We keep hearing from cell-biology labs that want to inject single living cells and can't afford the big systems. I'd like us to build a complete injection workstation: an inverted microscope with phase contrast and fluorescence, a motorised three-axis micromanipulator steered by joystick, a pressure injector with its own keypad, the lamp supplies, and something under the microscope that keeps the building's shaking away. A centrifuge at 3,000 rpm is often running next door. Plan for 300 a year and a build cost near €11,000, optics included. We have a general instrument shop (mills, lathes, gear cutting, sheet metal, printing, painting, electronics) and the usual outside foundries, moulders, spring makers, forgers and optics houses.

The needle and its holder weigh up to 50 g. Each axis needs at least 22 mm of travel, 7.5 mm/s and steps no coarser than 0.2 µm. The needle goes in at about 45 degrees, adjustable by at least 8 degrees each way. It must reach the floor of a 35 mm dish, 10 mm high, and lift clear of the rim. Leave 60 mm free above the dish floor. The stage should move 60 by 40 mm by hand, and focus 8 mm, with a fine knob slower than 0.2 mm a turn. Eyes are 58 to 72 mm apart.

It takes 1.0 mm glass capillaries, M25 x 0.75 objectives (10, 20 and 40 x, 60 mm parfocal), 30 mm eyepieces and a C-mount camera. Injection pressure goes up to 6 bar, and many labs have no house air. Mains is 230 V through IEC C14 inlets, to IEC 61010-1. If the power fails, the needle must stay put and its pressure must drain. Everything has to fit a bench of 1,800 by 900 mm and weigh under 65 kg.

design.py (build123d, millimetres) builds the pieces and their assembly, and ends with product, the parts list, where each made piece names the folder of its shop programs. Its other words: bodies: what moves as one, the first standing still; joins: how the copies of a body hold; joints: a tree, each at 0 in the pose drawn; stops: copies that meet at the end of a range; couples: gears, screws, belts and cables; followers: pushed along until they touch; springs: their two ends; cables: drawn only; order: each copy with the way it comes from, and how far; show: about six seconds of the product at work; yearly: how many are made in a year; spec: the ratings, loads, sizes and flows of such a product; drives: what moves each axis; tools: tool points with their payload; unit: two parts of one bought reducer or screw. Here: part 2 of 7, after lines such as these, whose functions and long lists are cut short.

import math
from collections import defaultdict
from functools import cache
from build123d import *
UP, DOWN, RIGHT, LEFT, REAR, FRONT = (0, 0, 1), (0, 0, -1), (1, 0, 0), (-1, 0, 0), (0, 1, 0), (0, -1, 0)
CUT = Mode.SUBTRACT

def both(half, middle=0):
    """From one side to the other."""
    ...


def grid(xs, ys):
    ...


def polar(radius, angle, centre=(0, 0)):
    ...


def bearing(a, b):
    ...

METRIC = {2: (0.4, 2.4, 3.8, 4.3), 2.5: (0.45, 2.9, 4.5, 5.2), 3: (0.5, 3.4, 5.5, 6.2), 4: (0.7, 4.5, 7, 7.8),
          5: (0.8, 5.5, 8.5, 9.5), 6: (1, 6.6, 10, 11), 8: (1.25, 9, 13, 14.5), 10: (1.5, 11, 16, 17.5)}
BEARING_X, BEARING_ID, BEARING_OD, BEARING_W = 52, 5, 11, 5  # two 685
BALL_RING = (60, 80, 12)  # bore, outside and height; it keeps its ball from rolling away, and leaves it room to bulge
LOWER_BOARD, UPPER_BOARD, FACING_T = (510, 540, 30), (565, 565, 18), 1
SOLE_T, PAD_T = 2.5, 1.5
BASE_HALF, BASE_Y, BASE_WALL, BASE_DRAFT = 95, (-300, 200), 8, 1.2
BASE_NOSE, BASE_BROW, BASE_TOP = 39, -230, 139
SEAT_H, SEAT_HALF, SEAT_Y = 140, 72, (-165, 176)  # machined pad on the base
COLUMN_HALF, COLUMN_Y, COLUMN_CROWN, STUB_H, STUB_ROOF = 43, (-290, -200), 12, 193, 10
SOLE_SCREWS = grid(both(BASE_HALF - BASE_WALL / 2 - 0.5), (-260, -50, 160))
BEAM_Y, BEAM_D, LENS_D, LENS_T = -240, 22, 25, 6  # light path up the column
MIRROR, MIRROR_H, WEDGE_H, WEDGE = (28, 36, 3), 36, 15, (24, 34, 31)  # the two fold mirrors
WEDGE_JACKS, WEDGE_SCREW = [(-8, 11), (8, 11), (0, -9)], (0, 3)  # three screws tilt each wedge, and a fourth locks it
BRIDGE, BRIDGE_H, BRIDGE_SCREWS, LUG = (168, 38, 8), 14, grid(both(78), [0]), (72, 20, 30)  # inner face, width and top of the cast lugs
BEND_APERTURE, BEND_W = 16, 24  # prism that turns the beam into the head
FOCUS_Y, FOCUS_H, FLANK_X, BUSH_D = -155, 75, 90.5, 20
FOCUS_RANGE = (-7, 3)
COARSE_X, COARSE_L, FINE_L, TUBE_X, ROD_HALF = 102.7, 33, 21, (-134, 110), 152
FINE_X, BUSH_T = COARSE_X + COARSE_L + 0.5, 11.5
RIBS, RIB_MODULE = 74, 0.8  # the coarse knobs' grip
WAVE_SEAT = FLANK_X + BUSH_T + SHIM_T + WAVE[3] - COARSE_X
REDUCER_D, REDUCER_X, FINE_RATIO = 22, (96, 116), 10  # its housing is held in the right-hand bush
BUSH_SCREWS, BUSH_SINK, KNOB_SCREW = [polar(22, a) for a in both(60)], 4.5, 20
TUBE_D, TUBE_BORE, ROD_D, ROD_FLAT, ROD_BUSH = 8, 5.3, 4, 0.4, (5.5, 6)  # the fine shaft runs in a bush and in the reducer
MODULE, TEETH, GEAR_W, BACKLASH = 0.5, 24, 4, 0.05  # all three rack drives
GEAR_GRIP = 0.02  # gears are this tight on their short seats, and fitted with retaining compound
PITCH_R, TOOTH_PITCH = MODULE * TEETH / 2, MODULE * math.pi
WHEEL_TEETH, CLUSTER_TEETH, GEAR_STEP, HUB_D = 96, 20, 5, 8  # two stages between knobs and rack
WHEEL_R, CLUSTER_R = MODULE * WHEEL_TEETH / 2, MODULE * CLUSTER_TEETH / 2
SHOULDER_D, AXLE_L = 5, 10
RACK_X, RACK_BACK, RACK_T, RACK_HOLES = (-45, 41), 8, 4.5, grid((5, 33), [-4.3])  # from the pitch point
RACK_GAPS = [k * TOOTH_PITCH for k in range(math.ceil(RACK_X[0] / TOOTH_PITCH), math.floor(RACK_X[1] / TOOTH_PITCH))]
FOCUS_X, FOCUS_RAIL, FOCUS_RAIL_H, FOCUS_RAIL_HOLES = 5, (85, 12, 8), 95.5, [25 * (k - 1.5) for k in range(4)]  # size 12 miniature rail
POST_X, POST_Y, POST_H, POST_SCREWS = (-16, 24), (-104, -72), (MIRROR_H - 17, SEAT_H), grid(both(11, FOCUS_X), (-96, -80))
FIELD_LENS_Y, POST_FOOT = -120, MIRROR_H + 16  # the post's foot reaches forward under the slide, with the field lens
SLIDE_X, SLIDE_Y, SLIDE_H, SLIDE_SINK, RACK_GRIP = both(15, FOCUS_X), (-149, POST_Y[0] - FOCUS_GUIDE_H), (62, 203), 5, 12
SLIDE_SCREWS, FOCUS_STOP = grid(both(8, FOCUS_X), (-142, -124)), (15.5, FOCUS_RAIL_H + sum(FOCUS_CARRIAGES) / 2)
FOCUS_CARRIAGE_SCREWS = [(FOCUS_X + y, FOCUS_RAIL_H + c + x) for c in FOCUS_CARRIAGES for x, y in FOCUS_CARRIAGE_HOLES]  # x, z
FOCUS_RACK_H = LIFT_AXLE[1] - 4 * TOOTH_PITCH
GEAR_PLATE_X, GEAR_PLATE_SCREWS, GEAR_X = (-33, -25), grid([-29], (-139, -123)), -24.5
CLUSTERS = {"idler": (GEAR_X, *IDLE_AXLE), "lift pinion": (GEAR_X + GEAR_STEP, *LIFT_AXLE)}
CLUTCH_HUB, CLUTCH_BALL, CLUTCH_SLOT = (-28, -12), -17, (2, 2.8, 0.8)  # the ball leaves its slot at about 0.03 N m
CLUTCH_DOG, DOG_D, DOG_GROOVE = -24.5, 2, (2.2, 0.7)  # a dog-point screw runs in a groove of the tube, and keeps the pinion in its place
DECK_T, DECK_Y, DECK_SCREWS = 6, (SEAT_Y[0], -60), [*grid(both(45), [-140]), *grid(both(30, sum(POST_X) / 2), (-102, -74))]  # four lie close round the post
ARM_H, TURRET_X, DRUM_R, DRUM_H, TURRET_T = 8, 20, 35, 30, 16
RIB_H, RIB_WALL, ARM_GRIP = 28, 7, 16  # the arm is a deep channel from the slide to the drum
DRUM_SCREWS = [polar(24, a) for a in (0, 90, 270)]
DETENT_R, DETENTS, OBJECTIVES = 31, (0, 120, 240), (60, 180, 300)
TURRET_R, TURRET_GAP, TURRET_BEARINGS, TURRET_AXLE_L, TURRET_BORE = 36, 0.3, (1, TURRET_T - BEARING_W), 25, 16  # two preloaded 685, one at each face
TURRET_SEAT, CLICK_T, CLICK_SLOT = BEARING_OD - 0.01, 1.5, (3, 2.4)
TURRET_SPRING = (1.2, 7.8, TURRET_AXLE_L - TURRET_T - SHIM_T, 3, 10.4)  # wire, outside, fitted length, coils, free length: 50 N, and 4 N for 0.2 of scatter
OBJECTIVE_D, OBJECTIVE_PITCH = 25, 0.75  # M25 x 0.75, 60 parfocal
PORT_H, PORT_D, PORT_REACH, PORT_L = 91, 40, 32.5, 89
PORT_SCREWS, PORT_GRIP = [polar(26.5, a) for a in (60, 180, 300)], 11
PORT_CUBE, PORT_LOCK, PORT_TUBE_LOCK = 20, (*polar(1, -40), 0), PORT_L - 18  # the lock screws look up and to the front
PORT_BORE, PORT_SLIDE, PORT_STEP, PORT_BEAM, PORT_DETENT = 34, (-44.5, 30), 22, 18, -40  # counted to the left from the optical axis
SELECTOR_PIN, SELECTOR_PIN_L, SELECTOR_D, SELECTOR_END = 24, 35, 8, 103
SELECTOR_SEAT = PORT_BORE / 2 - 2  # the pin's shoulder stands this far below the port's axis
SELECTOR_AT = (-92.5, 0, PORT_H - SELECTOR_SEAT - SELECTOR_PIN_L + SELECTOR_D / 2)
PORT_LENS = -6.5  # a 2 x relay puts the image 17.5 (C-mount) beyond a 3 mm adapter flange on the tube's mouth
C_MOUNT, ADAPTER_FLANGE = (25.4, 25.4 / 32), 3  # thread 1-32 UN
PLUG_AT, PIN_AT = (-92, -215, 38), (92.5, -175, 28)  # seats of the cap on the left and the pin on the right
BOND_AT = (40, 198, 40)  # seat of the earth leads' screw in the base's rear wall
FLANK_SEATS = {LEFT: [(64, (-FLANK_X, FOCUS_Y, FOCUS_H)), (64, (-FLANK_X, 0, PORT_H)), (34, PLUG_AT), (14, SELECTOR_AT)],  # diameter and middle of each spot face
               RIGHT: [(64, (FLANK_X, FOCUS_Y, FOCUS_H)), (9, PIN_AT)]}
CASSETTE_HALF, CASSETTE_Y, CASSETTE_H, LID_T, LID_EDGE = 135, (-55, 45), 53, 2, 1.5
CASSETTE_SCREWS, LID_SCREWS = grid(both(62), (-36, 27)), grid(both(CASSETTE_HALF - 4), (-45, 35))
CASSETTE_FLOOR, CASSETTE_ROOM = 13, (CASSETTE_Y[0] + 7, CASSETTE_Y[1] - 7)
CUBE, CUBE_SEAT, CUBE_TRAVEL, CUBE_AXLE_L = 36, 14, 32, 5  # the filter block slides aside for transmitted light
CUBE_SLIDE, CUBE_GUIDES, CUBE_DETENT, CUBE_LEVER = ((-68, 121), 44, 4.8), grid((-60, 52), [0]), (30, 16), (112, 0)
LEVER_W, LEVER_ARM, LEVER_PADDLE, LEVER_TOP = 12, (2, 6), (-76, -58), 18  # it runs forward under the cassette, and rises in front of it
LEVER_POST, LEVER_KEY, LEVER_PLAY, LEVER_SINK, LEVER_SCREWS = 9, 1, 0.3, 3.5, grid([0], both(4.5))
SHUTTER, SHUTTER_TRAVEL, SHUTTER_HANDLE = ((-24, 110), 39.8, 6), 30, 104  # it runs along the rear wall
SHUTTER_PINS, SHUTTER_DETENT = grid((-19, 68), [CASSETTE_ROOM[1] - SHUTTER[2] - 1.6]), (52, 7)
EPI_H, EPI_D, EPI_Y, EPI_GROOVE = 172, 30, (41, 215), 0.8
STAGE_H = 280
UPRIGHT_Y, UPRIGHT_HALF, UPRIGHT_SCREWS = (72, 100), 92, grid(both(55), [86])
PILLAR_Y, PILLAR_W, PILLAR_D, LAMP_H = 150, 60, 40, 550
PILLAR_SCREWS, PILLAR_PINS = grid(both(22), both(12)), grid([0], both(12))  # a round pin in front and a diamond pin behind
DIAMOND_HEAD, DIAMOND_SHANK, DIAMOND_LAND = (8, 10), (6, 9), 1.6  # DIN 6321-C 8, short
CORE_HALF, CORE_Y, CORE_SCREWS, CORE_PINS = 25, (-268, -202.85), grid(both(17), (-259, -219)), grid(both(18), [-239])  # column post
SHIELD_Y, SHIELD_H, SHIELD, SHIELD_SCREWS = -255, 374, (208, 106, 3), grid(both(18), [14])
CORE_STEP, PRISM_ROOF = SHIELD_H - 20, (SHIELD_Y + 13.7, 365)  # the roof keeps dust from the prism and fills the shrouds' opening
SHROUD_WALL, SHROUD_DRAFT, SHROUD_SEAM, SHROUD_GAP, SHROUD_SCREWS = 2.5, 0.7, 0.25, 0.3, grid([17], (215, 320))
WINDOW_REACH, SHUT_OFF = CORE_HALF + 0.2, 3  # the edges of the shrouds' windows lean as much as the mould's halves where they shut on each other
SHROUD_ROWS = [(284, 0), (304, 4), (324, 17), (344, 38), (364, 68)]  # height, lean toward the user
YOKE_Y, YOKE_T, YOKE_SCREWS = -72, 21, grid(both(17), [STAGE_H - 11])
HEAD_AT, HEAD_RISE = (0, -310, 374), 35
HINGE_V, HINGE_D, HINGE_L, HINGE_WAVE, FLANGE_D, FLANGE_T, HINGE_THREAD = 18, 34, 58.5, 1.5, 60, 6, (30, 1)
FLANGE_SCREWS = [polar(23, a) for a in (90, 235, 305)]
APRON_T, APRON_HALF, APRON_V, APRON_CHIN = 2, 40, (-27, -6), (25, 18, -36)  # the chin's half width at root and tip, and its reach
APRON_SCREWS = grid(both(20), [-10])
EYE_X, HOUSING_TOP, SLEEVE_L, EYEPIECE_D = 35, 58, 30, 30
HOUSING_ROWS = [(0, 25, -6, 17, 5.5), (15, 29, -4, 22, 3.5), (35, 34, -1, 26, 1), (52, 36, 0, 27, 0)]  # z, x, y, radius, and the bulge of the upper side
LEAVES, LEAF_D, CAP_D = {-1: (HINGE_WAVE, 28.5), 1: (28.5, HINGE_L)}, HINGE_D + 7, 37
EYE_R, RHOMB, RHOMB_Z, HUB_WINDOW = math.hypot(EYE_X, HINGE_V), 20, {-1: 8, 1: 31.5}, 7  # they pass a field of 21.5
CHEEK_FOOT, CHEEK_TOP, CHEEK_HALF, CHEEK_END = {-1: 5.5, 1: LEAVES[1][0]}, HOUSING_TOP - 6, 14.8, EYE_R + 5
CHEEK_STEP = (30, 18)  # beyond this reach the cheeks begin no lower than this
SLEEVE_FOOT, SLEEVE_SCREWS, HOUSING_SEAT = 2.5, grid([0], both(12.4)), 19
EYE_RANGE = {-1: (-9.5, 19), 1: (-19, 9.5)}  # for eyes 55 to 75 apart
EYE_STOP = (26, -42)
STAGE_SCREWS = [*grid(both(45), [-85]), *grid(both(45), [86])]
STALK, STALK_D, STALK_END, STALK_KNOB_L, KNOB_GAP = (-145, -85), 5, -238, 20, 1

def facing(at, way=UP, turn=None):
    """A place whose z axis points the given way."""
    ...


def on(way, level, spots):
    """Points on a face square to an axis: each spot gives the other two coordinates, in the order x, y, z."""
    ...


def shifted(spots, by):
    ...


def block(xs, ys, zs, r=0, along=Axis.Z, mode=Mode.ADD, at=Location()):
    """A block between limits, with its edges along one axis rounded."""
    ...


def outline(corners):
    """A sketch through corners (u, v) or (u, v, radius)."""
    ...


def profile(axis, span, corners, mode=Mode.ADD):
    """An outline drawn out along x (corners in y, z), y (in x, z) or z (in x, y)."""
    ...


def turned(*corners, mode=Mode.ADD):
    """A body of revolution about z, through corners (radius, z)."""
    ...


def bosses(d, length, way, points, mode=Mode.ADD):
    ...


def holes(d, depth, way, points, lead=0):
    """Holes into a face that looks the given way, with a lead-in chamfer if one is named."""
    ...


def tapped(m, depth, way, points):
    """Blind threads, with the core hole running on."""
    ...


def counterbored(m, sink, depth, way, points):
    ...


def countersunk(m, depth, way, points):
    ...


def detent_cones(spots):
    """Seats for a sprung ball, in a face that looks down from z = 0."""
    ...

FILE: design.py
# ======================================================================================================
# Isolating table
# ======================================================================================================

def make_panel(length, depth, thickness):
    with BuildPart() as panel:
        block(both(length / 2), both(depth / 2), (0, thickness), r=2)
    return panel.part


def make_lower_board():
    return make_panel(*LOWER_BOARD)


def make_upper_board():
    return make_panel(*UPPER_BOARD)


def make_board_facing():
    return make_panel(*UPPER_BOARD[:2], FACING_T)


def make_ball_ring():
    return make_ring(*BALL_RING)


# ======================================================================================================
# Microscope stand
# ======================================================================================================

def column_section(inset=0, lean=0):
    """The column's plan: flat flanks and a crowned front."""
    half, front, rear = COLUMN_HALF - inset, COLUMN_Y[0] + inset - lean, COLUMN_Y[1] - inset
    with BuildSketch() as plan:
        with BuildLine():
            Polyline((half, front + COLUMN_CROWN), (half, rear), (-half, rear), (-half, front + COLUMN_CROWN))
            ThreePointArc((-half, front + COLUMN_CROWN), (0, front), (half, front + COLUMN_CROWN))
        make_face()
        fillet(plan.vertices(), max(9 - inset, 4))
    return plan.sketch


def base_body(inset=0, sole=0):
    """The base's skin, or with an inset the room inside it; it begins at the height sole."""
    slope = math.tan(math.radians(BASE_DRAFT))
    front, rear, top, half = BASE_Y[0] + inset, BASE_Y[1] - inset, BASE_TOP - inset, BASE_HALF - inset
    with BuildPart() as skin:
        profile(Axis.X, both(BASE_HALF + 5), [(front + sole * slope, sole), (rear - sole * slope, sole), (rear - top * slope, top, 14 - inset),
                                              (BASE_BROW + inset / 2, top, 26 - inset), (front + BASE_NOSE * slope, BASE_NOSE - inset / 3, 22 - inset)])
        profile(Axis.Y, both(400), [(-half + sole * slope, sole), (half - sole * slope, sole), (half - 150 * slope, 150), (-half + 150 * slope, 150)], Mode.INTERSECT)
        fillet([e for e in skin.edges() if abs(e.center().X) > half - 10 and e.center().Z > sole + 1], 4 if inset else 9)
        rise = STUB_H - 40
        extrude(Pos(0, 0, 40 if not inset else 20) * column_section(inset - rise * math.tan(math.radians(1))),
                rise if not inset else rise + 20 - STUB_ROOF, dir=UP, taper=1)
    return skin.part


def base_blank(stock=0):
    """The base's outside with its seats; stock is what the machined faces carry."""
    with BuildPart() as base:
        add(base_body(sole=-stock))
        with BuildSketch(Plane.XY.offset(BASE_TOP - 1)):
            with Locations((0, sum(SEAT_Y) / 2)):
                RectangleRounded(2 * SEAT_HALF, SEAT_Y[1] - SEAT_Y[0], 10)
        extrude(amount=SEAT_H - BASE_TOP + 1 + stock, taper=2)
        if stock:
            extrude(Pos(0, 0, STUB_H) * column_section(), stock, taper=2)
    return base.part


def base_room(sole, stock=0):
    """The hollow of the base, with the lugs that carry the mirrors; stock is what their seats carry."""
    inner, width, top = LUG
    with BuildPart() as room:
        add(base_body(BASE_WALL, sole))
        for side, y in grid((-1, 1), (0, BEAM_Y)):
            block((side * inner, side * (BASE_HALF + 5)), both(width / 2, y), (BRIDGE_H + 3, top), r=4, mode=CUT)
            block((side * inner, side * BRIDGE[0] / 2), both(width / 2, y), (BRIDGE_H - stock, top), r=4, mode=CUT)
    return room.part


def make_base():
    ceiling = BASE_TOP - BASE_WALL
    with BuildPart() as base:
        add(base_blank())
        add(base_room(-1), mode=CUT)
        left, right, front, rear = POST_X[0] - 3, POST_X[1] + 3, FOCUS_Y + 1, POST_Y[1] + 3  # way for the focus slide and its gears
        profile(Axis.Z, (ceiling - 1, SEAT_H), [(GEAR_PLATE_X[0] - 3, front, 6), (right, front, 6), (right, rear, 6), (left, rear, 6), (left, POST_Y[0] - 6, 3),
                                                (GEAR_PLATE_X[0] - 3, POST_Y[0] - 6, 6)], CUT)
        holes(LENS_D + 0.1, LENS_T, UP, [(0, 0, SEAT_H)])
        holes(BEAM_D, 12, UP, [(0, 0, SEAT_H), (0, BEAM_Y, STUB_H)])
        holes(4, 12, UP, on(UP, SEAT_H, [*DECK_SCREWS, *CASSETTE_SCREWS]))
        for d, (x, y) in zip((5, DIAMOND_SHANK[0]), PILLAR_PINS):
            holes(d, 12, UP, [(x, y + PILLAR_Y, SEAT_H)])
        holes(5, 12, UP, on(UP, STUB_H, CORE_PINS))
        tapped(4, 10, DOWN, on(DOWN, BRIDGE_H, [*BRIDGE_SCREWS, *shifted(BRIDGE_SCREWS, (0, BEAM_Y))]))
        posts = [*UPRIGHT_SCREWS, *shifted(PILLAR_SCREWS, (0, PILLAR_Y))]
        counterbored(6, 2, 12, DOWN, on(DOWN, ceiling - 1, posts))
        holes(METRIC[6][1], 13, DOWN, on(DOWN, STUB_H - STUB_ROOF - 1, CORE_SCREWS))
        holes(15, 2, DOWN, on(DOWN, STUB_H - STUB_ROOF - 1, CORE_SCREWS))
        tapped(3, 7, DOWN, on(DOWN, 0, SOLE_SCREWS))
        for way, seats in FLANK_SEATS.items():
            for d, point in seats:
                bosses(d, 5, way, [point], CUT)
            holes(BUSH_D, 12, way, [(way[0] * FLANK_X, FOCUS_Y, FOCUS_H)], lead=0.5)
            holes(3, 12, way, [(way[0] * FLANK_X, FOCUS_Y + y, FOCUS_H - x) for x, y in BUSH_SCREWS])
        holes(PORT_D, 12, LEFT, [(-FLANK_X, 0, PORT_H)], lead=0.5)
        holes(3, 12, LEFT, [(-FLANK_X, y, PORT_H + x) for x, y in PORT_SCREWS])
        holes(12, 12, LEFT, [PLUG_AT])
        holes(SELECTOR_D + 0.1, 12, LEFT, [SELECTOR_AT])
        holes(3, 12, RIGHT, [PIN_AT])
        bosses(14, 5, REAR, [BOND_AT], CUT)  # bare seat of the earth leads
        holes(4, 12, REAR, [BOND_AT])
    return base.part


def make_sole_plate():
    with BuildPart() as sole:
        block(both(BASE_HALF - 0.2), (BASE_Y[0] + 1, BASE_Y[1] - 1), (-SOLE_T, 0), r=9)
        countersunk(3, SOLE_T, DOWN, on(DOWN, -SOLE_T, SOLE_SCREWS))
    return sole.part


MIRROR_FACE = Pos(0, 0, MIRROR_H - WEDGE_H) * Rot(45, 0, 0)  # on its wedge


def make_mirror_bridge():
    """Spans the base between two lugs."""
    length, width, thickness = BRIDGE
    with BuildPart() as bridge:
        block(both(length / 2), both(width / 2), (0, thickness), r=6)
        holes(METRIC[4][1], thickness, DOWN, on(DOWN, 0, [*BRIDGE_SCREWS, WEDGE_SCREW]))
        holes(3, thickness, DOWN, on(DOWN, 0, WEDGE_JACKS))
    return bridge.part


def make_mirror_wedge():
    """Holds a mirror against a ledge at 45 degrees, looking up and to the front."""
    (width, depth, height), ledge, back = WEDGE, -MIRROR[1] / 2, -MIRROR[2]
    with BuildPart() as wedge:
        block(both(width / 2), both(depth / 2), (0, height))
        block(both(width), (ledge, 40), (back, 40), mode=CUT, at=MIRROR_FACE)
        block(both(width), (-40, 0), (-1, 40), mode=CUT, at=MIRROR_FACE)
        block(both(width), (ledge, ledge + 5.6), (back - 3.5, 5), r=2.7, along=Axis.X, mode=CUT, at=MIRROR_FACE)  # relief for the mirror's edge
        tapped(4, 9, DOWN, [(*WEDGE_SCREW, 0)])
    return wedge.part


def make_deck_plate():
    with BuildPart() as deck:
        block(both(SEAT_HALF), DECK_Y, (0, DECK_T), r=10)
        block((SLIDE_X[0] - RACK_T - 2, SLIDE_X[1] + 2), (SLIDE_Y[0] - 2.5, SLIDE_Y[1] + 2), (0, DECK_T), r=2.5, mode=CUT)
        countersunk(4, DECK_T, UP, on(UP, DECK_T, [*DECK_SCREWS, *GEAR_PLATE_SCREWS]))
        countersunk(5, DECK_T, UP, on(UP, DECK_T, POST_SCREWS))
    return deck.part


def make_guide_post():
    """Hangs from the deck plate and carries the focus rail and the field lens."""
    x, h = FOCUS_STOP
    with BuildPart() as post:
        block(POST_X, POST_Y, POST_H)
        block(POST_X, (FIELD_LENS_Y, POST_Y[0]), (POST_H[0], POST_FOOT))
        tapped(3, 7, FRONT, [(FOCUS_X, POST_Y[0], FOCUS_RAIL_H + z) for z in FOCUS_RAIL_HOLES])
        tapped(5, 12, UP, on(UP, POST_H[1], POST_SCREWS))
        block(both(2.2, x), (POST_Y[0], POST_Y[0] + 4), (h + FOCUS_RANGE[0] - 2.05, h + FOCUS_RANGE[1] + 2.05), r=2.1, along=Axis.Y, mode=CUT)
        holes(BEAM_D, POST_Y[1] - FIELD_LENS_Y, FRONT, [(0, FIELD_LENS_Y, MIRROR_H)])
        holes(LENS_D + 0.1, LENS_T, FRONT, [(0, FIELD_LENS_Y, MIRROR_H)])
    return post.part


def make_focus_slide():
    width, depth = SLIDE_X[1] - SLIDE_X[0], SLIDE_Y[1] - SLIDE_Y[0]
    with BuildPart() as slide:
        block(SLIDE_X, SLIDE_Y, SLIDE_H)
        counterbored(3, SLIDE_SINK, depth, FRONT, on(FRONT, SLIDE_Y[0], FOCUS_CARRIAGE_SCREWS))
        counterbored(2, width - RACK_GRIP, width, RIGHT, [(SLIDE_X[1], SLIDE_Y[0] - y, FOCUS_RACK_H + x) for x, y in RACK_HOLES])
        holes(4, 9, REAR, on(REAR, SLIDE_Y[1], [FOCUS_STOP]))
        tapped(5, 11, UP, on(UP, SLIDE_H[1], SLIDE_SCREWS))
    return slide.part


def make_focus_arm():
    """A plate under the drum, and a deep, hollowed rib from there to the slide."""
    top, (left, right), root, reach = ARM_H + RIB_H, (SLIDE_X[0] - 2, SLIDE_X[1] + 2), SLIDE_Y[1] + 4, -22
    near, far = left + 2, TURRET_X + 26  # the rib's sides at the drum
    with BuildPart() as arm:
        profile(Axis.Z, (ARM_H, top), [(left, SLIDE_Y[0], 3), (right, SLIDE_Y[0], 3), (far, reach), (near, reach)])
        bosses(2 * DRUM_R + 1, RIB_H, UP, [(TURRET_X, 0, ARM_H)], CUT)
        profile(Axis.Z, (ARM_H, top), [(left + RIB_WALL + 0.5, root, 6.5), (right, root, 6.5), (far - RIB_WALL - 4, -DRUM_R - RIB_WALL, 6.5),
                                       (near + RIB_WALL, -DRUM_R - RIB_WALL, 6.5)], CUT)
        profile(Axis.Z, (0, ARM_H), [(left, SLIDE_Y[0], 3), (right, SLIDE_Y[0], 3), (TURRET_X + DRUM_R, -20, 30), (TURRET_X + DRUM_R, DRUM_R, 30),
                                     (TURRET_X - DRUM_R - 2, DRUM_R, 30)])
        holes(BEAM_D - 2, ARM_H, UP, [(0, 0, ARM_H)])
        counterbored(5, top - ARM_GRIP, top, UP, on(UP, top, SLIDE_SCREWS))
        countersunk(4, ARM_H, DOWN, on(DOWN, 0, shifted(DRUM_SCREWS, (TURRET_X, 0))))
    return arm.part


def make_nosepiece_drum():
    with BuildPart() as drum:
        turned((0, 0), (DRUM_R - 1, 0), (DRUM_R, 1), (DRUM_R, DRUM_H), (0, DRUM_H))
        holes(BEAM_D - 2, DRUM_H, UP, [(-TURRET_X, 0, DRUM_H)])
        tapped(4, 8, UP, [(0, 0, DRUM_H)])
        tapped(4, 9, DOWN, on(DOWN, 0, DRUM_SCREWS))
        holes(5, DRUM_H, UP, on(UP, DRUM_H, [polar(DETENT_R, DETENTS[1])]))
        holes(5.5, DRUM_H - 13, DOWN, on(DOWN, 0, [polar(DETENT_R, DETENTS[1])]))
    return drum.part


def make_turret():
    """z = 0 lies on the drum."""
    low, r, (lower, upper) = TURRET_GAP + CLICK_T, TURRET_SEAT / 2, TURRET_BEARINGS
    seats = [(*polar(TURRET_X, a), TURRET_T) for a in OBJECTIVES]
    with BuildPart() as turret:
        turned((r, low), (TURRET_R, low), (TURRET_R, TURRET_T - 2), (TURRET_R - 2, TURRET_T), (r, TURRET_T), (r, upper), (4.7, upper),
               (4.7, lower + BEARING_W), (r, lower + BEARING_W))
        holes(OBJECTIVE_D, 6.2, UP, seats)
        holes(OBJECTIVE_D - OBJECTIVE_PITCH, 8, UP, seats)
        holes(TURRET_BORE, TURRET_T, UP, seats)
    return turret.part


def make_click_ring():
    """Hard track for the turret's detent ball, outside the light holes."""
    with BuildPart() as ring:
        with BuildSketch():
            Circle(TURRET_R)
            Circle(TURRET_X + TURRET_BORE / 2, mode=CUT)
            with PolarLocations(DETENT_R, len(DETENTS), DETENTS[0]):
                RectangleRounded(*CLICK_SLOT, 0.5, mode=CUT)
        extrude(amount=CLICK_T)
    return ring.part


def make_turret_spring():
    """Preloads the turret's two bearings."""
    return make_coil(*TURRET_SPRING)


def gear_outline(teeth, module):
    """Involute teeth, the first one on +x."""
    pitch = module * teeth / 2
    base, root, tip = pitch * math.cos(math.radians(20)), pitch - 1.25 * module, pitch + module
    foot = max(base, root)
    unwound = lambda r: math.degrees(math.tan(a := math.acos(base / r)) - a)
    half = lambda r: 90 / teeth - math.degrees(BACKLASH / 2 / pitch) + unwound(pitch) - unwound(r)
    with BuildSketch() as gear:
        with BuildLine():
            for a in (360 * k / teeth for k in range(teeth)):
                for s in (-1, 1):
                    if foot > root:
                        Line(polar(root, a + s * half(foot)), polar(foot, a + s * half(foot)))
                    ThreePointArc(*[polar(r, a + s * half(r)) for r in (foot, pitch, tip)])
                Line(polar(tip, a - half(tip)), polar(tip, a + half(tip)))
                Line(polar(root, a + half(foot)), polar(root, a + 360 / teeth - half(foot)))
        make_face()
    return gear.sketch


def hobbed(blank, teeth, level=0, module=MODULE, width=GEAR_W):
    """A blank with the teeth cut in it, from a level upward."""
    with BuildPart() as gear:
        add(blank)
        with BuildSketch(Plane.XY.offset(level)):
            Circle(module * (teeth / 2 + 2))
            add(gear_outline(teeth, module), mode=CUT)
        extrude(amount=width, mode=CUT)
    return gear.part


def gear_blank(teeth, shaft):
    return make_ring(shaft - GEAR_GRIP, MODULE * (teeth + 2), GEAR_W)


def make_tube_pinion():
    return hobbed(gear_blank(TEETH, HUB_D), TEETH)


def make_shaft_pinion():
    return hobbed(gear_blank(TEETH, STALK_D), TEETH)


def make_focus_wheel():
    return hobbed(gear_blank(WHEEL_TEETH, HUB_D), WHEEL_TEETH)


def cluster_blank():
    bore, hub, tip, end = SHOULDER_D / 2 + 0.015, HUB_D / 2, CLUSTER_R + MODULE, GEAR_STEP + GEAR_W
    with BuildPart() as pinion:
        turned((bore, 0), (hub - 0.3, 0), (hub, 0.3), (hub, GEAR_STEP), (tip, GEAR_STEP), (tip, end), (hub, end), (hub, AXLE_L - 0.2), (bore, AXLE_L - 0.2))
    return pinion.part


def make_cluster_pinion():
    """Turns on a shoulder screw, with a wheel pressed on its hub."""
    return hobbed(cluster_blank(), CLUSTER_TEETH, GEAR_STEP)


def clutch_blank():
    bore, neck, tip, (start, end) = TUBE_D / 2 + 0.015, 5.3, PITCH_R + MODULE, CLUTCH_HUB
    with BuildPart() as pinion:
        turned((bore, start), (9.5, start), (9.5, end), (neck, end), (neck, 0), (tip, 0), (tip, GEAR_W), (bore, GEAR_W))
        holes(5, 9.5, RIGHT, [(9.5, 0, CLUTCH_BALL)])
        holes(3, 9.5, RIGHT, [(9.5, 0, CLUTCH_DOG)])
    return pinion.part


def make_clutch_pinion():
    """Turns on the focus tube, and is driven by a sprung ball that lets go at the ends of the travel."""
    return hobbed(clutch_blank(), TEETH)


def make_gear_plate():
    """Hangs from the deck plate and carries the two clusters."""
    with BuildPart() as plate:
        profile(Axis.X, GEAR_PLATE_X, [(-146, SEAT_H), (-116, SEAT_H), (-116, 112, 10), (-180, 80, 8), (-194, 92, 6), (-146, 126, 6)])
        for x, y, z in CLUSTERS.values():
            bosses(HUB_D, x - GEAR_PLATE_X[1], RIGHT, [(GEAR_PLATE_X[1], y, z)])
            holes(4, x - GEAR_PLATE_X[0], RIGHT, [(x, y, z)])
        tapped(4, 10, UP, on(UP, SEAT_H, GEAR_PLATE_SCREWS))
    return plate.part


def rack_blank():
    with BuildPart() as blank:
        block(RACK_X, (-RACK_BACK, MODULE), (0, RACK_T))
        holes(2, RACK_T, DOWN, on(DOWN, 0, RACK_HOLES))
    return blank.part

def make_rack():
    """Pitch line on the x axis, teeth toward +y, a gap at the origin."""
    flank = math.tan(math.radians(20))
    root, tip = TOOTH_PITCH / 4 - 1.25 * MODULE * flank, TOOTH_PITCH / 4 + MODULE * flank
    teeth = [c for x in RACK_GAPS for c in ((x - tip, MODULE), (x - root, -1.25 * MODULE), (x + root, -1.25 * MODULE), (x + tip, MODULE))]
    with BuildPart() as rack:
        add(rack_blank())
        profile(Axis.Z, (0, RACK_T), [*teeth, (teeth[-1][0], 2), (teeth[0][0], 2)], CUT)
    return rack.part


def make_focus_tube():
    """z counts from the middle of the stand; the slot drives the clutch pinion's ball, and the groove locates that pinion."""
    r, (start, end), (seat, deep), (width, length, depth) = TUBE_D / 2, TUBE_X, ROD_BUSH, CLUTCH_SLOT
    (near, far), root = both(DOG_GROOVE[0] / 2, GEAR_X + CLUTCH_DOG), r - DOG_GROOVE[1]
    with BuildPart() as tube:
        turned((seat / 2, start), (r - 0.4, start), (r, start + 0.4), (r, near), (root, near), (root, far), (r, far), (r, end - 0.4), (r - 0.4, end),
               (TUBE_BORE / 2, end), (TUBE_BORE / 2, start + deep + 1), (seat / 2, start + deep + 1))
        block((r - depth, r), both(width / 2), both(length / 2, GEAR_X + CLUTCH_BALL), r=0.9, along=Axis.X, mode=CUT)
    return tube.part


def make_fine_shaft():
    """Its flat slides into the reducer."""
    r = ROD_D / 2
    with BuildPart() as shaft:
        turned((0, -ROD_HALF), (r - 0.3, -ROD_HALF), (r, 0.3 - ROD_HALF), (r, ROD_HALF - 0.3), (r - 0.3, ROD_HALF), (0, ROD_HALF))
        block((r - ROD_FLAT, r), both(r), (TUBE_X[1] - 2, ROD_HALF), mode=CUT)
    return shaft.part


def make_focus_bush():
    """Bears the focus tube; x points down."""
    r, seat = BUSH_D / 2 - 0.02, REDUCER_X[0] - FLANK_X
    with BuildPart() as bush:
        turned((4.02, -7), (r - 0.5, -7), (r, -6.5), (r, 0), (31, 0), (31, BUSH_T - 1), (30, BUSH_T), (REDUCER_D / 2 + 0.03, BUSH_T),
               (REDUCER_D / 2 + 0.03, seat), (4.02, seat))
        counterbored(3, BUSH_SINK, BUSH_T, UP, on(UP, BUSH_T, BUSH_SCREWS))
        holes(3, 21, RIGHT, [(31, 0, BUSH_T - 3)])
        holes(3.4, 10, RIGHT, [(31, 0, BUSH_T - 3)])
    return bush.part


def coarse_blank():
    r, rim, floor = REDUCER_D / 2 + 0.5, RIB_MODULE * (RIBS / 2 + 1), REDUCER_X[1] - COARSE_X + 0.7
    with BuildPart() as knob:
        turned((r, WAVE_SEAT), (14, WAVE_SEAT), (14, 0), (rim - 2, 0), (rim, 2), (rim, 24), (27.5, COARSE_L - 2), (25, COARSE_L), (4.02, COARSE_L),
               (4.02, floor), (r, floor))
        holes(4, rim - 3, RIGHT, [(rim, 0, KNOB_SCREW)])
        holes(4.5, 16, RIGHT, [(rim, 0, KNOB_SCREW)])
    return knob.part


def make_coarse_knob():
    """Its ribs run out on the cone."""
    return hobbed(coarse_blank(), RIBS, 0, RIB_MODULE, COARSE_L)


def make_fine_knob():
    with BuildPart() as knob:
        turned((2.02, 0), (20.5, 0), (19.5, FINE_L, 3), (0, FINE_L), (0, 17), (2.02, 17))
        holes(3, 19.5, RIGHT, [(20.5, 0, 8)])
        holes(3.4, 11, RIGHT, [(20.5, 0, 8)])
    return knob.part


def make_port_mount():
    """Side port: z = 0 on the base's flank, and x points up. Its nose guides the port slide; the ends of the slot stop it."""
    r, bore, seat, end, floor = PORT_D / 2 - 0.02, PORT_BORE / 2, LENS_D / 2 + 0.05, PORT_SLIDE[0] - FLANK_X - 1, PORT_SLIDE[1] + PORT_STEP - FLANK_X + 1
    pin, half = SELECTOR_PIN - FLANK_X, SHOULDER_D / 2 + 0.05
    with BuildPart() as mount:
        turned((bore, end), (r - 1.4, end), (r - 1, end + 0.4), (r - 1, -8), (r, -7), (r, 0), (31, 0), (31, PORT_REACH - 1), (30, PORT_REACH), (22.02, PORT_REACH),
               (22.02, PORT_REACH - 16), (15, PORT_REACH - 16), (15, PORT_LENS + LENS_T), (seat, PORT_LENS + LENS_T), (seat, PORT_LENS), (BEAM_D / 2, PORT_LENS),
               (BEAM_D / 2, floor), (bore, floor))
        holes(PORT_BEAM, PORT_D, RIGHT, [(PORT_D / 2, 0, -FLANK_X)])
        holes(CLICK_SLOT[1], 4, RIGHT, [(r - 1, 0, PORT_DETENT - FLANK_X + z) for z in (0, PORT_STEP)])
        holes(METRIC[5][1], 4, LEFT, [(1 - r, 0, PORT_DETENT - FLANK_X)])  # way in for the detent
        block((-r, 2 - bore), both(half), (pin - half, pin + PORT_STEP + half), r=half - 0.4, along=Axis.X, mode=CUT)
        holes(4, 10, PORT_LOCK, [Vector(PORT_LOCK) * 31 + (0, 0, PORT_REACH - 8)])
        counterbored(3, PORT_REACH - PORT_GRIP, PORT_REACH, UP, on(UP, PORT_REACH, PORT_SCREWS))
    return mount.part


def make_port_slide():
    """Carries the two cubes; pulled out, it gives the eyes all the light. The origin is the splitter's middle, and x points up."""
    r, half, (start, end) = PORT_BORE / 2 - 0.025, PORT_CUBE / 2, PORT_SLIDE
    with BuildPart() as slide:
        turned((0, start), (r - 0.5, start), (r, start + 0.5), (r, end - 0.5), (r - 0.5, end), (PORT_BEAM / 2, end), (PORT_BEAM / 2, half), (0, half))
        block((-half, r), both(half + 0.05), (-PORT_STEP - half - 3.3, half + 3.3), r=3.2, along=Axis.X, mode=CUT)
        holes(PORT_BEAM, r, LEFT, [(-r, 0, z) for z in (0, -PORT_STEP)])
        holes(5, PORT_BORE, RIGHT, [(r, 0, PORT_DETENT)])
        holes(METRIC[5][1], PORT_BORE - 13, LEFT, [(-r, 0, PORT_DETENT)])
        holes(SHOULDER_D + 0.2, r - SELECTOR_SEAT, LEFT, [(-r, 0, SELECTOR_PIN)])
        holes(4, r, LEFT, [(-r, 0, SELECTOR_PIN)])
    return slide.part


def make_selector_rod():
    """Pulls the port slide by its pin, through the base's left wall."""
    r, start = SELECTOR_D / 2, SELECTOR_PIN - 6
    with BuildPart() as rod:
        turned((0, start), (r - 0.5, start), (r, start + 0.5), (r, SELECTOR_END), (1.5, SELECTOR_END), (1.5, SELECTOR_END + 1.5), (2, SELECTOR_END + 1.5),
               (2, SELECTOR_END + 6), (1.5, SELECTOR_END + 6.5), (0, SELECTOR_END + 6.5))
        holes(SHOULDER_D + 0.1, SELECTOR_D, RIGHT, [(r, 0, SELECTOR_PIN)])
    return rod.part


def make_port_tube():
    with BuildPart() as tube:
        turned((18, -15), (21.5, -15), (22, -14.5), (22, 0), (28, 0), (28, 10), (29, 11), (29, PORT_L - 0.5), (28.5, PORT_L), (22.02, PORT_L),
               (22.02, PORT_L - 35), (18, PORT_L - 35))
        holes(4, 8, RIGHT, [(29, 0, PORT_L - 28)])
        holes(4, 8, PORT_LOCK, [Vector(PORT_LOCK) * 29 + (0, 0, PORT_TUBE_LOCK)])
    return tube.part


def make_camera_adapter():
    """Sits in the port tube's mouth at z = 0; the camera screws on, and seats on its flange."""
    r, face = C_MOUNT[0] / 2, ADAPTER_FLANGE
    with BuildPart() as adapter:
        turned((18, -34), (21.5, -34), (22, -33.5), (22, 0), (28.5, 0), (28.5, face - 0.5), (28, face), (r - 0.7, face), (r - 0.7, face + 0.8), (r, face + 0.8),
               (r, face + 3.6), (r - 0.4, face + 4), (10.5, face + 4), (10.5, -3), (18, -3))
    return adapter.part


def make_port_cap():
    """Screws on the camera adapter's thread; z = 0 lies on its flange."""
    r = C_MOUNT[0] / 2
    with BuildPart() as cap:
        turned((r, 0), (15.5, 0), (16, 0.5), (16, 6.5), (15.5, 7), (0, 7), (0, 4.5), (r, 4.5))
    return cap.part


def make_blanking_cap():
    with BuildPart() as cap:
        turned((0, -9), (5.4, -9), (6, -8.4), (6, -1.5), (5.3, -1.5), (5.3, 0), (16, 0), (16, 6, 2), (0, 6))  # M12 x 1
    return cap.part


def run_slot(spot, travel, d, zs):
    """A slot in which a pin of a diameter runs from a spot along x, and whose ends stop it."""
    low, high = sorted((spot[0], spot[0] + travel))
    block((low - d / 2 - 0.05, high + d / 2 + 0.05), both(d / 2 + 0.05, spot[1]), zs, r=d / 2 - 0.4, mode=CUT)


def make_cassette():
    """Housing of the fluorescence filter block and the shutter."""
    inner = (CASSETTE_Y[0] + 4, CASSETTE_Y[1] - 4)
    with BuildPart() as cassette:
        block(both(CASSETTE_HALF), CASSETTE_Y, (16, CASSETTE_H), r=4)
        block(both(CASSETTE_HALF - 5), inner, (7, 16), r=4)
        block(both(SEAT_HALF), inner, (0, 7), r=4)
        block(both(CASSETTE_HALF - 8), CASSETTE_ROOM, (CASSETTE_FLOOR, CASSETTE_H), r=11, mode=CUT)
        for d, spots in ((BEAM_D, [(0, 0)]), (METRIC[4][1], CASSETTE_SCREWS), (4, CUBE_GUIDES), (5, [CUBE_DETENT]), (3, SHUTTER_PINS)):
            holes(d, CASSETTE_FLOOR, DOWN, on(DOWN, 0, spots))
        block(both((CUBE_TRAVEL + LEVER_W) / 2 + 1.5, CUBE_LEVER[0] - CUBE_TRAVEL / 2), both(LEVER_POST + 1), (0, CASSETTE_FLOOR), r=3.2, mode=CUT)
        tapped(3, 6, UP, on(UP, CASSETTE_H, LID_SCREWS))
        holes(EPI_D + 0.2, 7, REAR, [(0, CASSETTE_Y[1], EPI_H - SEAT_H)])
        holes(5, 7, REAR, [(SHUTTER_DETENT[0], CASSETTE_Y[1], CASSETTE_FLOOR + SHUTTER_DETENT[1])])
    return cassette.part


def lid_blank():
    with BuildPart() as lid:
        block(both(CASSETTE_HALF), CASSETTE_Y, (0, LID_T), r=4)
        holes(BEAM_D, LID_T, DOWN, [(0, 0, 0)])
        holes(METRIC[3][1], LID_T, DOWN, on(DOWN, 0, LID_SCREWS))
        run_slot((SHUTTER_HANDLE, CASSETTE_ROOM[1] - SHUTTER[2] / 2), -SHUTTER_TRAVEL, 6, (0, LID_T))
    return lid.part


def make_cassette_lid():
    with BuildPart() as lid:
        add(lid_blank())
        fillet(lid.faces().sort_by(Axis.Z)[-1].outer_wire().edges(), LID_EDGE)
    return lid.part


def make_cube_slide():
    """Brings either the filter block or an open hole on to the axis."""
    xs, width, thickness = CUBE_SLIDE
    stations = grid((0, CUBE_TRAVEL), [0])
    with BuildPart() as slide:
        block(xs, both(width / 2), (0, thickness), r=4)
        block(both(CUBE / 2 + 0.05), both(CUBE / 2 + 0.05), (CUBE_SEAT - CASSETTE_FLOOR, thickness), r=5.5, mode=CUT)
        holes(BEAM_D, thickness, DOWN, on(DOWN, 0, stations))
        for guide in CUBE_GUIDES:
            run_slot(guide, CUBE_TRAVEL, SHOULDER_D, (0, thickness))
        block(both((LEVER_W + LEVER_PLAY) / 2, CUBE_LEVER[0]), both(width), (0, LEVER_KEY), mode=CUT)  # keys the lever
        holes(3, thickness, DOWN, on(DOWN, 0, shifted(LEVER_SCREWS, CUBE_LEVER)))
        detent_cones(shifted(stations, CUBE_DETENT))
    return slide.part


def make_cube_lever():
    """Handle of the cube slide: a finger reaches both sides of its paddle at each end of the travel."""
    (low, high), (front, rear), top = LEVER_ARM, LEVER_PADDLE, CASSETTE_FLOOR + LEVER_KEY
    with BuildPart() as lever:
        profile(Axis.X, both(LEVER_W / 2), [(LEVER_POST, low, 1), (LEVER_POST, top), (-LEVER_POST, top), (-LEVER_POST, high, 2.1), (rear, high, 2.1), (rear, LEVER_TOP, 2),
                                            (front, LEVER_TOP, 4), (front, low, 2)])
        counterbored(3, LEVER_SINK, top - low, DOWN, on(DOWN, low, LEVER_SCREWS))
    return lever.part


def make_shutter():
    """Shuts the arc lamp's light off until it is pushed to the left; z = 0 lies on the cassette's rear wall."""
    xs, height, thickness = SHUTTER
    with BuildPart() as shutter:
        block(xs, (0, height), (0, thickness), r=2)
        holes(EPI_D - 5, thickness, DOWN, [(SHUTTER_TRAVEL, EPI_H - SEAT_H - CASSETTE_FLOOR, 0)])
        tapped(3, 7.5, REAR, [(SHUTTER_HANDLE, height, thickness / 2)])
        detent_cones(shifted(grid((0, SHUTTER_TRAVEL), [0]), SHUTTER_DETENT))
    return shutter.part


def make_epi_tube():
    """The lamp house's screw stands in its groove."""
    r, length = EPI_D / 2, EPI_Y[1] - EPI_Y[0]
    near, far = both(2.3, length - 10)
    with BuildPart() as tube:
        turned((r - 2, 0), (r, 0), (r, near), (r - EPI_GROOVE, near), (r - EPI_GROOVE, far), (r, far), (r, length), (r - 2, length))
    return tube.part


def make_upright():
    """Carries the rear of the stage."""
    with BuildPart() as upright:
        block(both(UPRIGHT_HALF), UPRIGHT_Y, (SEAT_H, STAGE_H), r=4, along=Axis.Y)
        block(both(UPRIGHT_HALF - 10), (UPRIGHT_Y[0] + 6, UPRIGHT_Y[1]), (EPI_H + 24, STAGE_H - 20), r=11, along=Axis.Y, mode=CUT)
        holes(EPI_D + 0.2, 28, REAR, [(0, UPRIGHT_Y[1], EPI_H)])
        tapped(6, 14, DOWN, on(DOWN, SEAT_H, UPRIGHT_SCREWS))
        tapped(5, 12, UP, on(UP, STAGE_H, STAGE_SCREWS[2:]))
    return upright.part


def make_pillar():
    length = LAMP_H - SEAT_H
    with BuildPart() as pillar:
        block(both(PILLAR_W / 2), both(PILLAR_D / 2), (0, length), r=3)
        holes(EPI_D + 0.2, PILLAR_D, REAR, [(0, PILLAR_D / 2, EPI_H - SEAT_H)])
        holes(6, 17, RIGHT, [(PILLAR_W / 2, 0, EPI_H - SEAT_H)])
        tapped(6, 14, DOWN, on(DOWN, 0, PILLAR_SCREWS))
        holes(5, 9, DOWN, [(*PILLAR_PINS[0], 0)])
        holes(DIAMOND_HEAD[0], DIAMOND_HEAD[1] + 0.5, DOWN, [(*PILLAR_PINS[1], 0)])
        tapped(6, 14, UP, on(UP, length, PILLAR_SCREWS))
    return pillar.part


HEAD = Pos(HEAD_AT) * Rot(90 - HEAD_RISE, 0, 0)  # the binocular head on the stand
HEAD_WAY = Plane(HEAD).z_dir


def on_head(x, y, z):
    return (HEAD * Pos(x, y, z)).position


BEND_H = round((on_head(0, HINGE_V, 0) + HEAD_WAY * ((BEAM_Y - on_head(0, HINGE_V, 0).Y) / HEAD_WAY.Y)).Z)  # where the beam turns


def bend_corners():
    """Section of the column's prism about the bend: the beam enters and leaves it square, and is reflected at its long face."""
    half, turn = BEND_APERTURE / 2, 90 - HEAD_RISE
    rise = half / math.tan(math.radians(turn / 2))
    return [(half, -rise), (-half, rise), polar(BEND_APERTURE, 180 + turn, (-half, rise)), (-half, -rise)]


def make_column_post():
    """Carries the binocular head, the shield and the front of the stage; the light runs up its bore."""
    low, high = (on_head(0, HINGE_V + v, -FLANGE_T) for v in (-32, 32))
    middle = [sum(c) / 4 for c in zip(*bend_corners())]
    with BuildPart() as post:
        profile(Axis.X, both(CORE_HALF), [(CORE_Y[0], STUB_H), (CORE_Y[1], STUB_H), (CORE_Y[1], CORE_STEP, 4), (PRISM_ROOF[0], CORE_STEP, 8.5),
                                          (*PRISM_ROOF, 2), (SHIELD_Y, PRISM_ROOF[1], 8.5), (SHIELD_Y, high.Z, 4), (high.Y, high.Z), (low.Y, low.Z), (CORE_Y[0], low.Z - 34, 12)])
        with BuildSketch(Plane.YZ.offset(CORE_HALF)):  # seat of the prism, with its corners relieved
            with Locations((BEAM_Y, BEND_H)):
                add(offset(outline(bend_corners()), 0.05, kind=Kind.INTERSECTION, mode=Mode.PRIVATE))
                for corner in bend_corners():
                    reach, way = math.dist(middle, corner) - 3.8, bearing(middle, corner)
                    with Locations(polar(reach / 2, way, middle)):
                        SlotCenterToCenter(reach, 8.6, way)
        extrude(amount=-CORE_HALF - BEND_W / 2, mode=CUT)
        holes(BEAM_D - 4, BEND_H + bend_corners()[0][1] - STUB_H + 1, DOWN, [(0, BEAM_Y, STUB_H)])
        holes(5, 9, DOWN, on(DOWN, STUB_H, CORE_PINS))
        holes(LENS_D + 0.1, LENS_T, DOWN, [(0, BEAM_Y, STUB_H)])
        holes(BEND_APERTURE + 2, 54, HEAD_WAY, [on_head(0, HINGE_V, -FLANGE_T)])
        tapped(3, 7, HEAD_WAY, [on_head(x, HINGE_V + y, -FLANGE_T) for x, y in FLANGE_SCREWS])
        tapped(2, 5, HEAD_WAY, [on_head(x, y, -FLANGE_T) for x, y in APRON_SCREWS])
        tapped(6, 14, DOWN, on(DOWN, STUB_H, CORE_SCREWS))
        tapped(3, 7, REAR, on(REAR, SHIELD_Y, shifted(SHIELD_SCREWS, (0, SHIELD_H))))
        tapped(3, 7, REAR, [(s * x, CORE_Y[1], h) for s in (-1, 1) for x, h in SHROUD_SCREWS])
        counterbored(5, 31, CORE_Y[1] - CORE_Y[0], FRONT, on(FRONT, CORE_Y[0], YOKE_SCREWS))
    return post.part


def across_column(corners, length=60, draft=SHROUD_DRAFT, mode=Mode.ADD):
    """An outline in y, z that is drawn out from the column's seam, with draft."""
    extrude(Plane.YZ.offset(SHROUD_SEAM) * outline(corners), length, dir=RIGHT, taper=draft, mode=mode)


def shroud_body(inset=0):
    """The right half of the column's skin, or with an inset the room inside it."""
    top, low, rear = SHROUD_ROWS[-1][0] - inset, STUB_H - 5 if inset else STUB_H + SHROUD_GAP, COLUMN_Y[1] - inset
    brow = on_head(0, 0, -FLANGE_T - inset)
    face = lambda h: (brow.Y + (h - brow.Z) * math.tan(math.radians(HEAD_RISE)), h)
    with BuildPart() as skin:
        loft([Pos(0, 0, h) * column_section(inset, lean * (0.96 if inset else 1)) for h, lean in SHROUD_ROWS])
        extrude(Pos(0, 0, STUB_H - 10) * column_section(inset), SHROUD_ROWS[0][0] - STUB_H + 10)
        across_column([(rear, low), (rear, top), face(top), face(low)], mode=Mode.INTERSECT)
        if inset:  # inside corners under the top and behind the brow
            fillet({e for f in skin.faces() if f.normal_at().Z > 0.5 for e in f.edges() if e.center().X > 1}, inset / 2)
    return skin.part


def post_window():
    """The shroud's opening round the column post."""
    lip, rear = on_head(0, HINGE_V - 34.5, -FLANGE_T), PRISM_ROOF[0] + 1.5
    with BuildPart() as window:
        across_column([(lip.Y - 4, lip.Z + 3), (lip.Y + 12, lip.Z - 8), (rear, lip.Z - 8), (rear, 380), (lip.Y - 4, 380)], WINDOW_REACH, SHUT_OFF)
    return window.part


def yoke_window():
    """The shroud's opening round the stage yoke."""
    with BuildPart() as window:
        across_column([(COLUMN_Y[1] + y, STAGE_H + h) for y, h in ((-6, -YOKE_T - 2), (6, -YOKE_T - 2), (6, 2), (-6, 2))], WINDOW_REACH, SHUT_OFF)
    return window.part


def shroud_moulding():
    with BuildPart() as shroud:
        add(shroud_body())
        add(shroud_body(SHROUD_WALL), mode=CUT)
        add([post_window(), yoke_window()], mode=CUT)
    return shroud.part


def make_right_shroud():
    """Half of the column's cover."""
    with BuildPart() as shroud:
        add(shroud_moulding())
        holes(METRIC[3][1], 2 * SHROUD_WALL, REAR, on(REAR, COLUMN_Y[1], SHROUD_SCREWS))
    return shroud.part


def make_left_shroud():
    with BuildPart() as shroud:
        add(mirror(make_right_shroud(), Plane.YZ, mode=Mode.PRIVATE))
    return shroud.part


def make_head_apron():
    """Covers the shrouds' slanting tops below the binocular head, and ends in a chin."""
    (low, high), (root, tip, reach) = APRON_V, APRON_CHIN
    side = [(tip, reach, 2), (root, low, 2), (APRON_HALF, low, 4), (APRON_HALF, high, 2)]
    with BuildPart() as apron:
        profile(Axis.Z, (0, APRON_T), [*side, *[(-c[0], *c[1:]) for c in reversed(side)]])
        holes(FLANGE_D + 0.6, APRON_T, DOWN, [(0, HINGE_V, 0)])
        holes(METRIC[2][1], APRON_T, DOWN, on(DOWN, 0, APRON_SCREWS))
    return apron.part


def make_stage_yoke():
    """Reaches back from the column under the front of the stage."""
    def plan(half):
        side = [(CORE_HALF, CORE_Y[1]), (CORE_HALF, COLUMN_Y[1] + 12, 12), (half, -125, 12), (half, YOKE_Y, 6)]
        return [*side, *[(-c[0], *c[1:]) for c in reversed(side)]]
    with BuildPart() as yoke:
        profile(Axis.Z, (STAGE_H - 14, STAGE_H), plan(57))
        profile(Axis.Z, (STAGE_H - YOKE_T, STAGE_H - 14), plan(38))
        tapped(5, 14, FRONT, on(FRONT, CORE_Y[1], YOKE_SCREWS))
        holes(5, 14, UP, on(UP, STAGE_H, STAGE_SCREWS[:2]))
    return yoke.part


def make_shield():
    with BuildPart() as shield:
        block(both(SHIELD[0] / 2), (0, SHIELD[1]), (0, SHIELD[2]), r=5)
        holes(METRIC[3][1], SHIELD[2], DOWN, on(DOWN, 0, SHIELD_SCREWS))
    return shield.part


# ---- Binocular head

def eye_stop(side):
    x, y = polar(*EYE_STOP)
    return side * x, y


def toward_eye(side, swing=0):
    """Turns x from the hinge to an eyepiece."""
    return Rot(0, 0, bearing((0, 0), (side * EYE_X, -HINGE_V)) + swing)


def housing_screw(side, reach):
    """Place of a housing's screw under its prism carrier, in that carrier's frame."""
    return facing((EYE_R - 5, -side * reach, CHEEK_TOP - 11), (0, -side, 0))


def hub_window(side):
    """Place and heights of the opening in which a rhomb swings."""
    return toward_eye(side, sum(EYE_RANGE[side]) / 2), (RHOMB_Z[side] - 0.5, RHOMB_Z[side] + RHOMB + 0.5)


def hinge_hub_blank():
    r, rim, floor, entry, (d, pitch) = HINGE_D / 2, FLANGE_D / 2, RHOMB_Z[-1] - 1, RHOMB / 2, HINGE_THREAD
    with BuildPart() as hub:
        turned((entry, -FLANGE_T), (rim, -FLANGE_T), (rim, -0.5), (rim - 0.5, 0), (r, 0), (r, HINGE_L - 0.5), (r - 0.5, HINGE_L), (d / 2, HINGE_L), (d / 2, HINGE_L - 9),
               ((d - pitch) / 2, HINGE_L - 9), ((d - pitch) / 2, floor), (entry, floor))
        countersunk(3, FLANGE_T, UP, on(UP, 0, FLANGE_SCREWS))
        holes(3, FLANGE_T, UP, [(*eye_stop(side), 0) for side in (-1, 1)])
    return hub.part


def make_hinge_hub():
    with BuildPart() as hub:
        add(hinge_hub_blank())
        for place, zs in map(hub_window, (-1, 1)):
            block((HUB_WINDOW, HINGE_D), both(HINGE_D), zs, mode=CUT, at=place)
    return hub.part


def make_hinge_cap():
    """Screws into the hub, and presses the two leaves on a wave washer."""
    r = HINGE_THREAD[0] / 2
    with BuildPart() as cap:
        turned((0, -6.5), (r - 0.7, -6.5), (r, -5.8), (r, -2), (r - 1.3, -2), (r - 1.3, 0), (CAP_D / 2, 0), (CAP_D / 2, 9, 2), (0, 9))
    return cap.part


def prism_carrier(side):
    """One leaf of the hinge, with a channel for its rhomb and two cheeks for the eyepiece's sleeve; x points to the eye."""
    low, high = LEAVES[side]
    screw = housing_screw(side, CHEEK_HALF)
    with BuildPart() as carrier:
        bosses(CAP_D, high - low, UP, [(0, 0, low)])
        bosses(LEAF_D, min(high, CHEEK_TOP) - low, UP, [(0, 0, low)])
        with BuildSketch(Plane.XY.offset(CHEEK_FOOT[side])) as plan:
            Circle(LEAF_D / 2)
            Rectangle(EYE_R, 2 * CHEEK_HALF, align=(Align.MIN, Align.CENTER))
            fillet(plan.vertices().filter_by_position(Axis.X, 1, LEAF_D / 2 - 1), 6.2)
        extrude(amount=min(high, CHEEK_TOP) - CHEEK_FOOT[side])
        block((LEAF_D / 2 - 2, CHEEK_END), both(CHEEK_HALF), (CHEEK_FOOT[side], CHEEK_TOP), r=3)
        block((0, CHEEK_END), both(RHOMB / 2 + 0.05), (RHOMB_Z[side], HINGE_L), mode=CUT)
        block((CHEEK_STEP[0], CHEEK_END), both(CHEEK_HALF), (0, CHEEK_STEP[1]), mode=CUT)
        holes(HINGE_D + 0.04, HINGE_L, UP, [(0, 0, HINGE_L)])
        tapped(2, 4.5, UP, on(UP, CHEEK_TOP, shifted(SLEEVE_SCREWS, (EYE_R, 0))))
        holes(3, CHEEK_HALF, Plane(screw).z_dir, [screw.position])
    return carrier.part


def make_left_prism_carrier():
    return prism_carrier(-1)


def make_right_prism_carrier():
    return prism_carrier(1)


def prism_housing(side):
    """Covers one swinging half of the head, and slides on from the side; the origin lies on the hinge."""
    place, roof = toward_eye(side), CHEEK_TOP + 0.3
    screw, cheeks = place * housing_screw(side, 30), both(CHEEK_HALF + 0.2, side * 0.2)
    ends = [polar(EYE_STOP[0], bearing((0, 0), eye_stop(side)) - place.orientation.Z - swing)[1] for swing in EYE_RANGE[side]]
    with BuildPart() as housing:
        for z, x, y, r, bulge in HOUSING_ROWS:
            with BuildSketch(Plane.XY.offset(z)):
                with Locations((side * x, y + bulge - HINGE_V)):
                    Ellipse(r + bulge, r, rotation=90)
        loft()
        z, x, y, r, _ = HOUSING_ROWS[-1]
        with Locations((side * x, y - HINGE_V, z)):
            Cone(r, r - 4, HOUSING_TOP - z, align=(Align.CENTER, Align.CENTER, Align.MIN))
        block((-side * 40, side * 13.5), both(80), (-1, 70), mode=CUT)
        holes(LEAF_D + 0.8, roof + 1, UP, [(0, 0, roof)])
        holes(CAP_D + 0.8, HOUSING_TOP, UP, [(0, 0, HOUSING_TOP)])
        holes(34.2, 6.5, UP, [(side * EYE_X, -HINGE_V, HOUSING_TOP)])
        block((0, CHEEK_END + 0.3), cheeks, (max(CHEEK_FOOT[side], CHEEK_STEP[1]) - 0.3, roof), r=3, mode=CUT, at=place)
        block((0, CHEEK_STEP[0] + 0.3), cheeks, (CHEEK_FOOT[side] - 0.3, roof), mode=CUT, at=place)
        block((0, LEAF_D / 2 - 1), both(CHEEK_HALF + 2), (CHEEK_FOOT[side] - 0.3, roof), mode=CUT, at=place)
        heel, low = EYE_R - RHOMB / 2 + 0.8, RHOMB_Z[side]
        room = outline([(0, low - 0.3), (heel, low - 0.3), (heel + RHOMB, low + RHOMB - 0.3), (heel + RHOMB, roof), (0, roof)])  # for the rhomb
        extrude(place * (Plane.XZ * room), RHOMB / 2 + 0.5, both=True, mode=CUT)
        block((0, EYE_STOP[0] + 1.8), (min(ends) - 1.6, max(ends) + 1.6), (0, 3.5), mode=CUT, at=place)  # its sides meet the stop pin
        counterbored(3, 30 - HOUSING_SEAT, 30 - CHEEK_HALF, Plane(screw).z_dir, [screw.position])
    return housing.part


def make_left_prism_housing():
    return prism_housing(-1)


def make_right_prism_housing():
    return prism_housing(1)
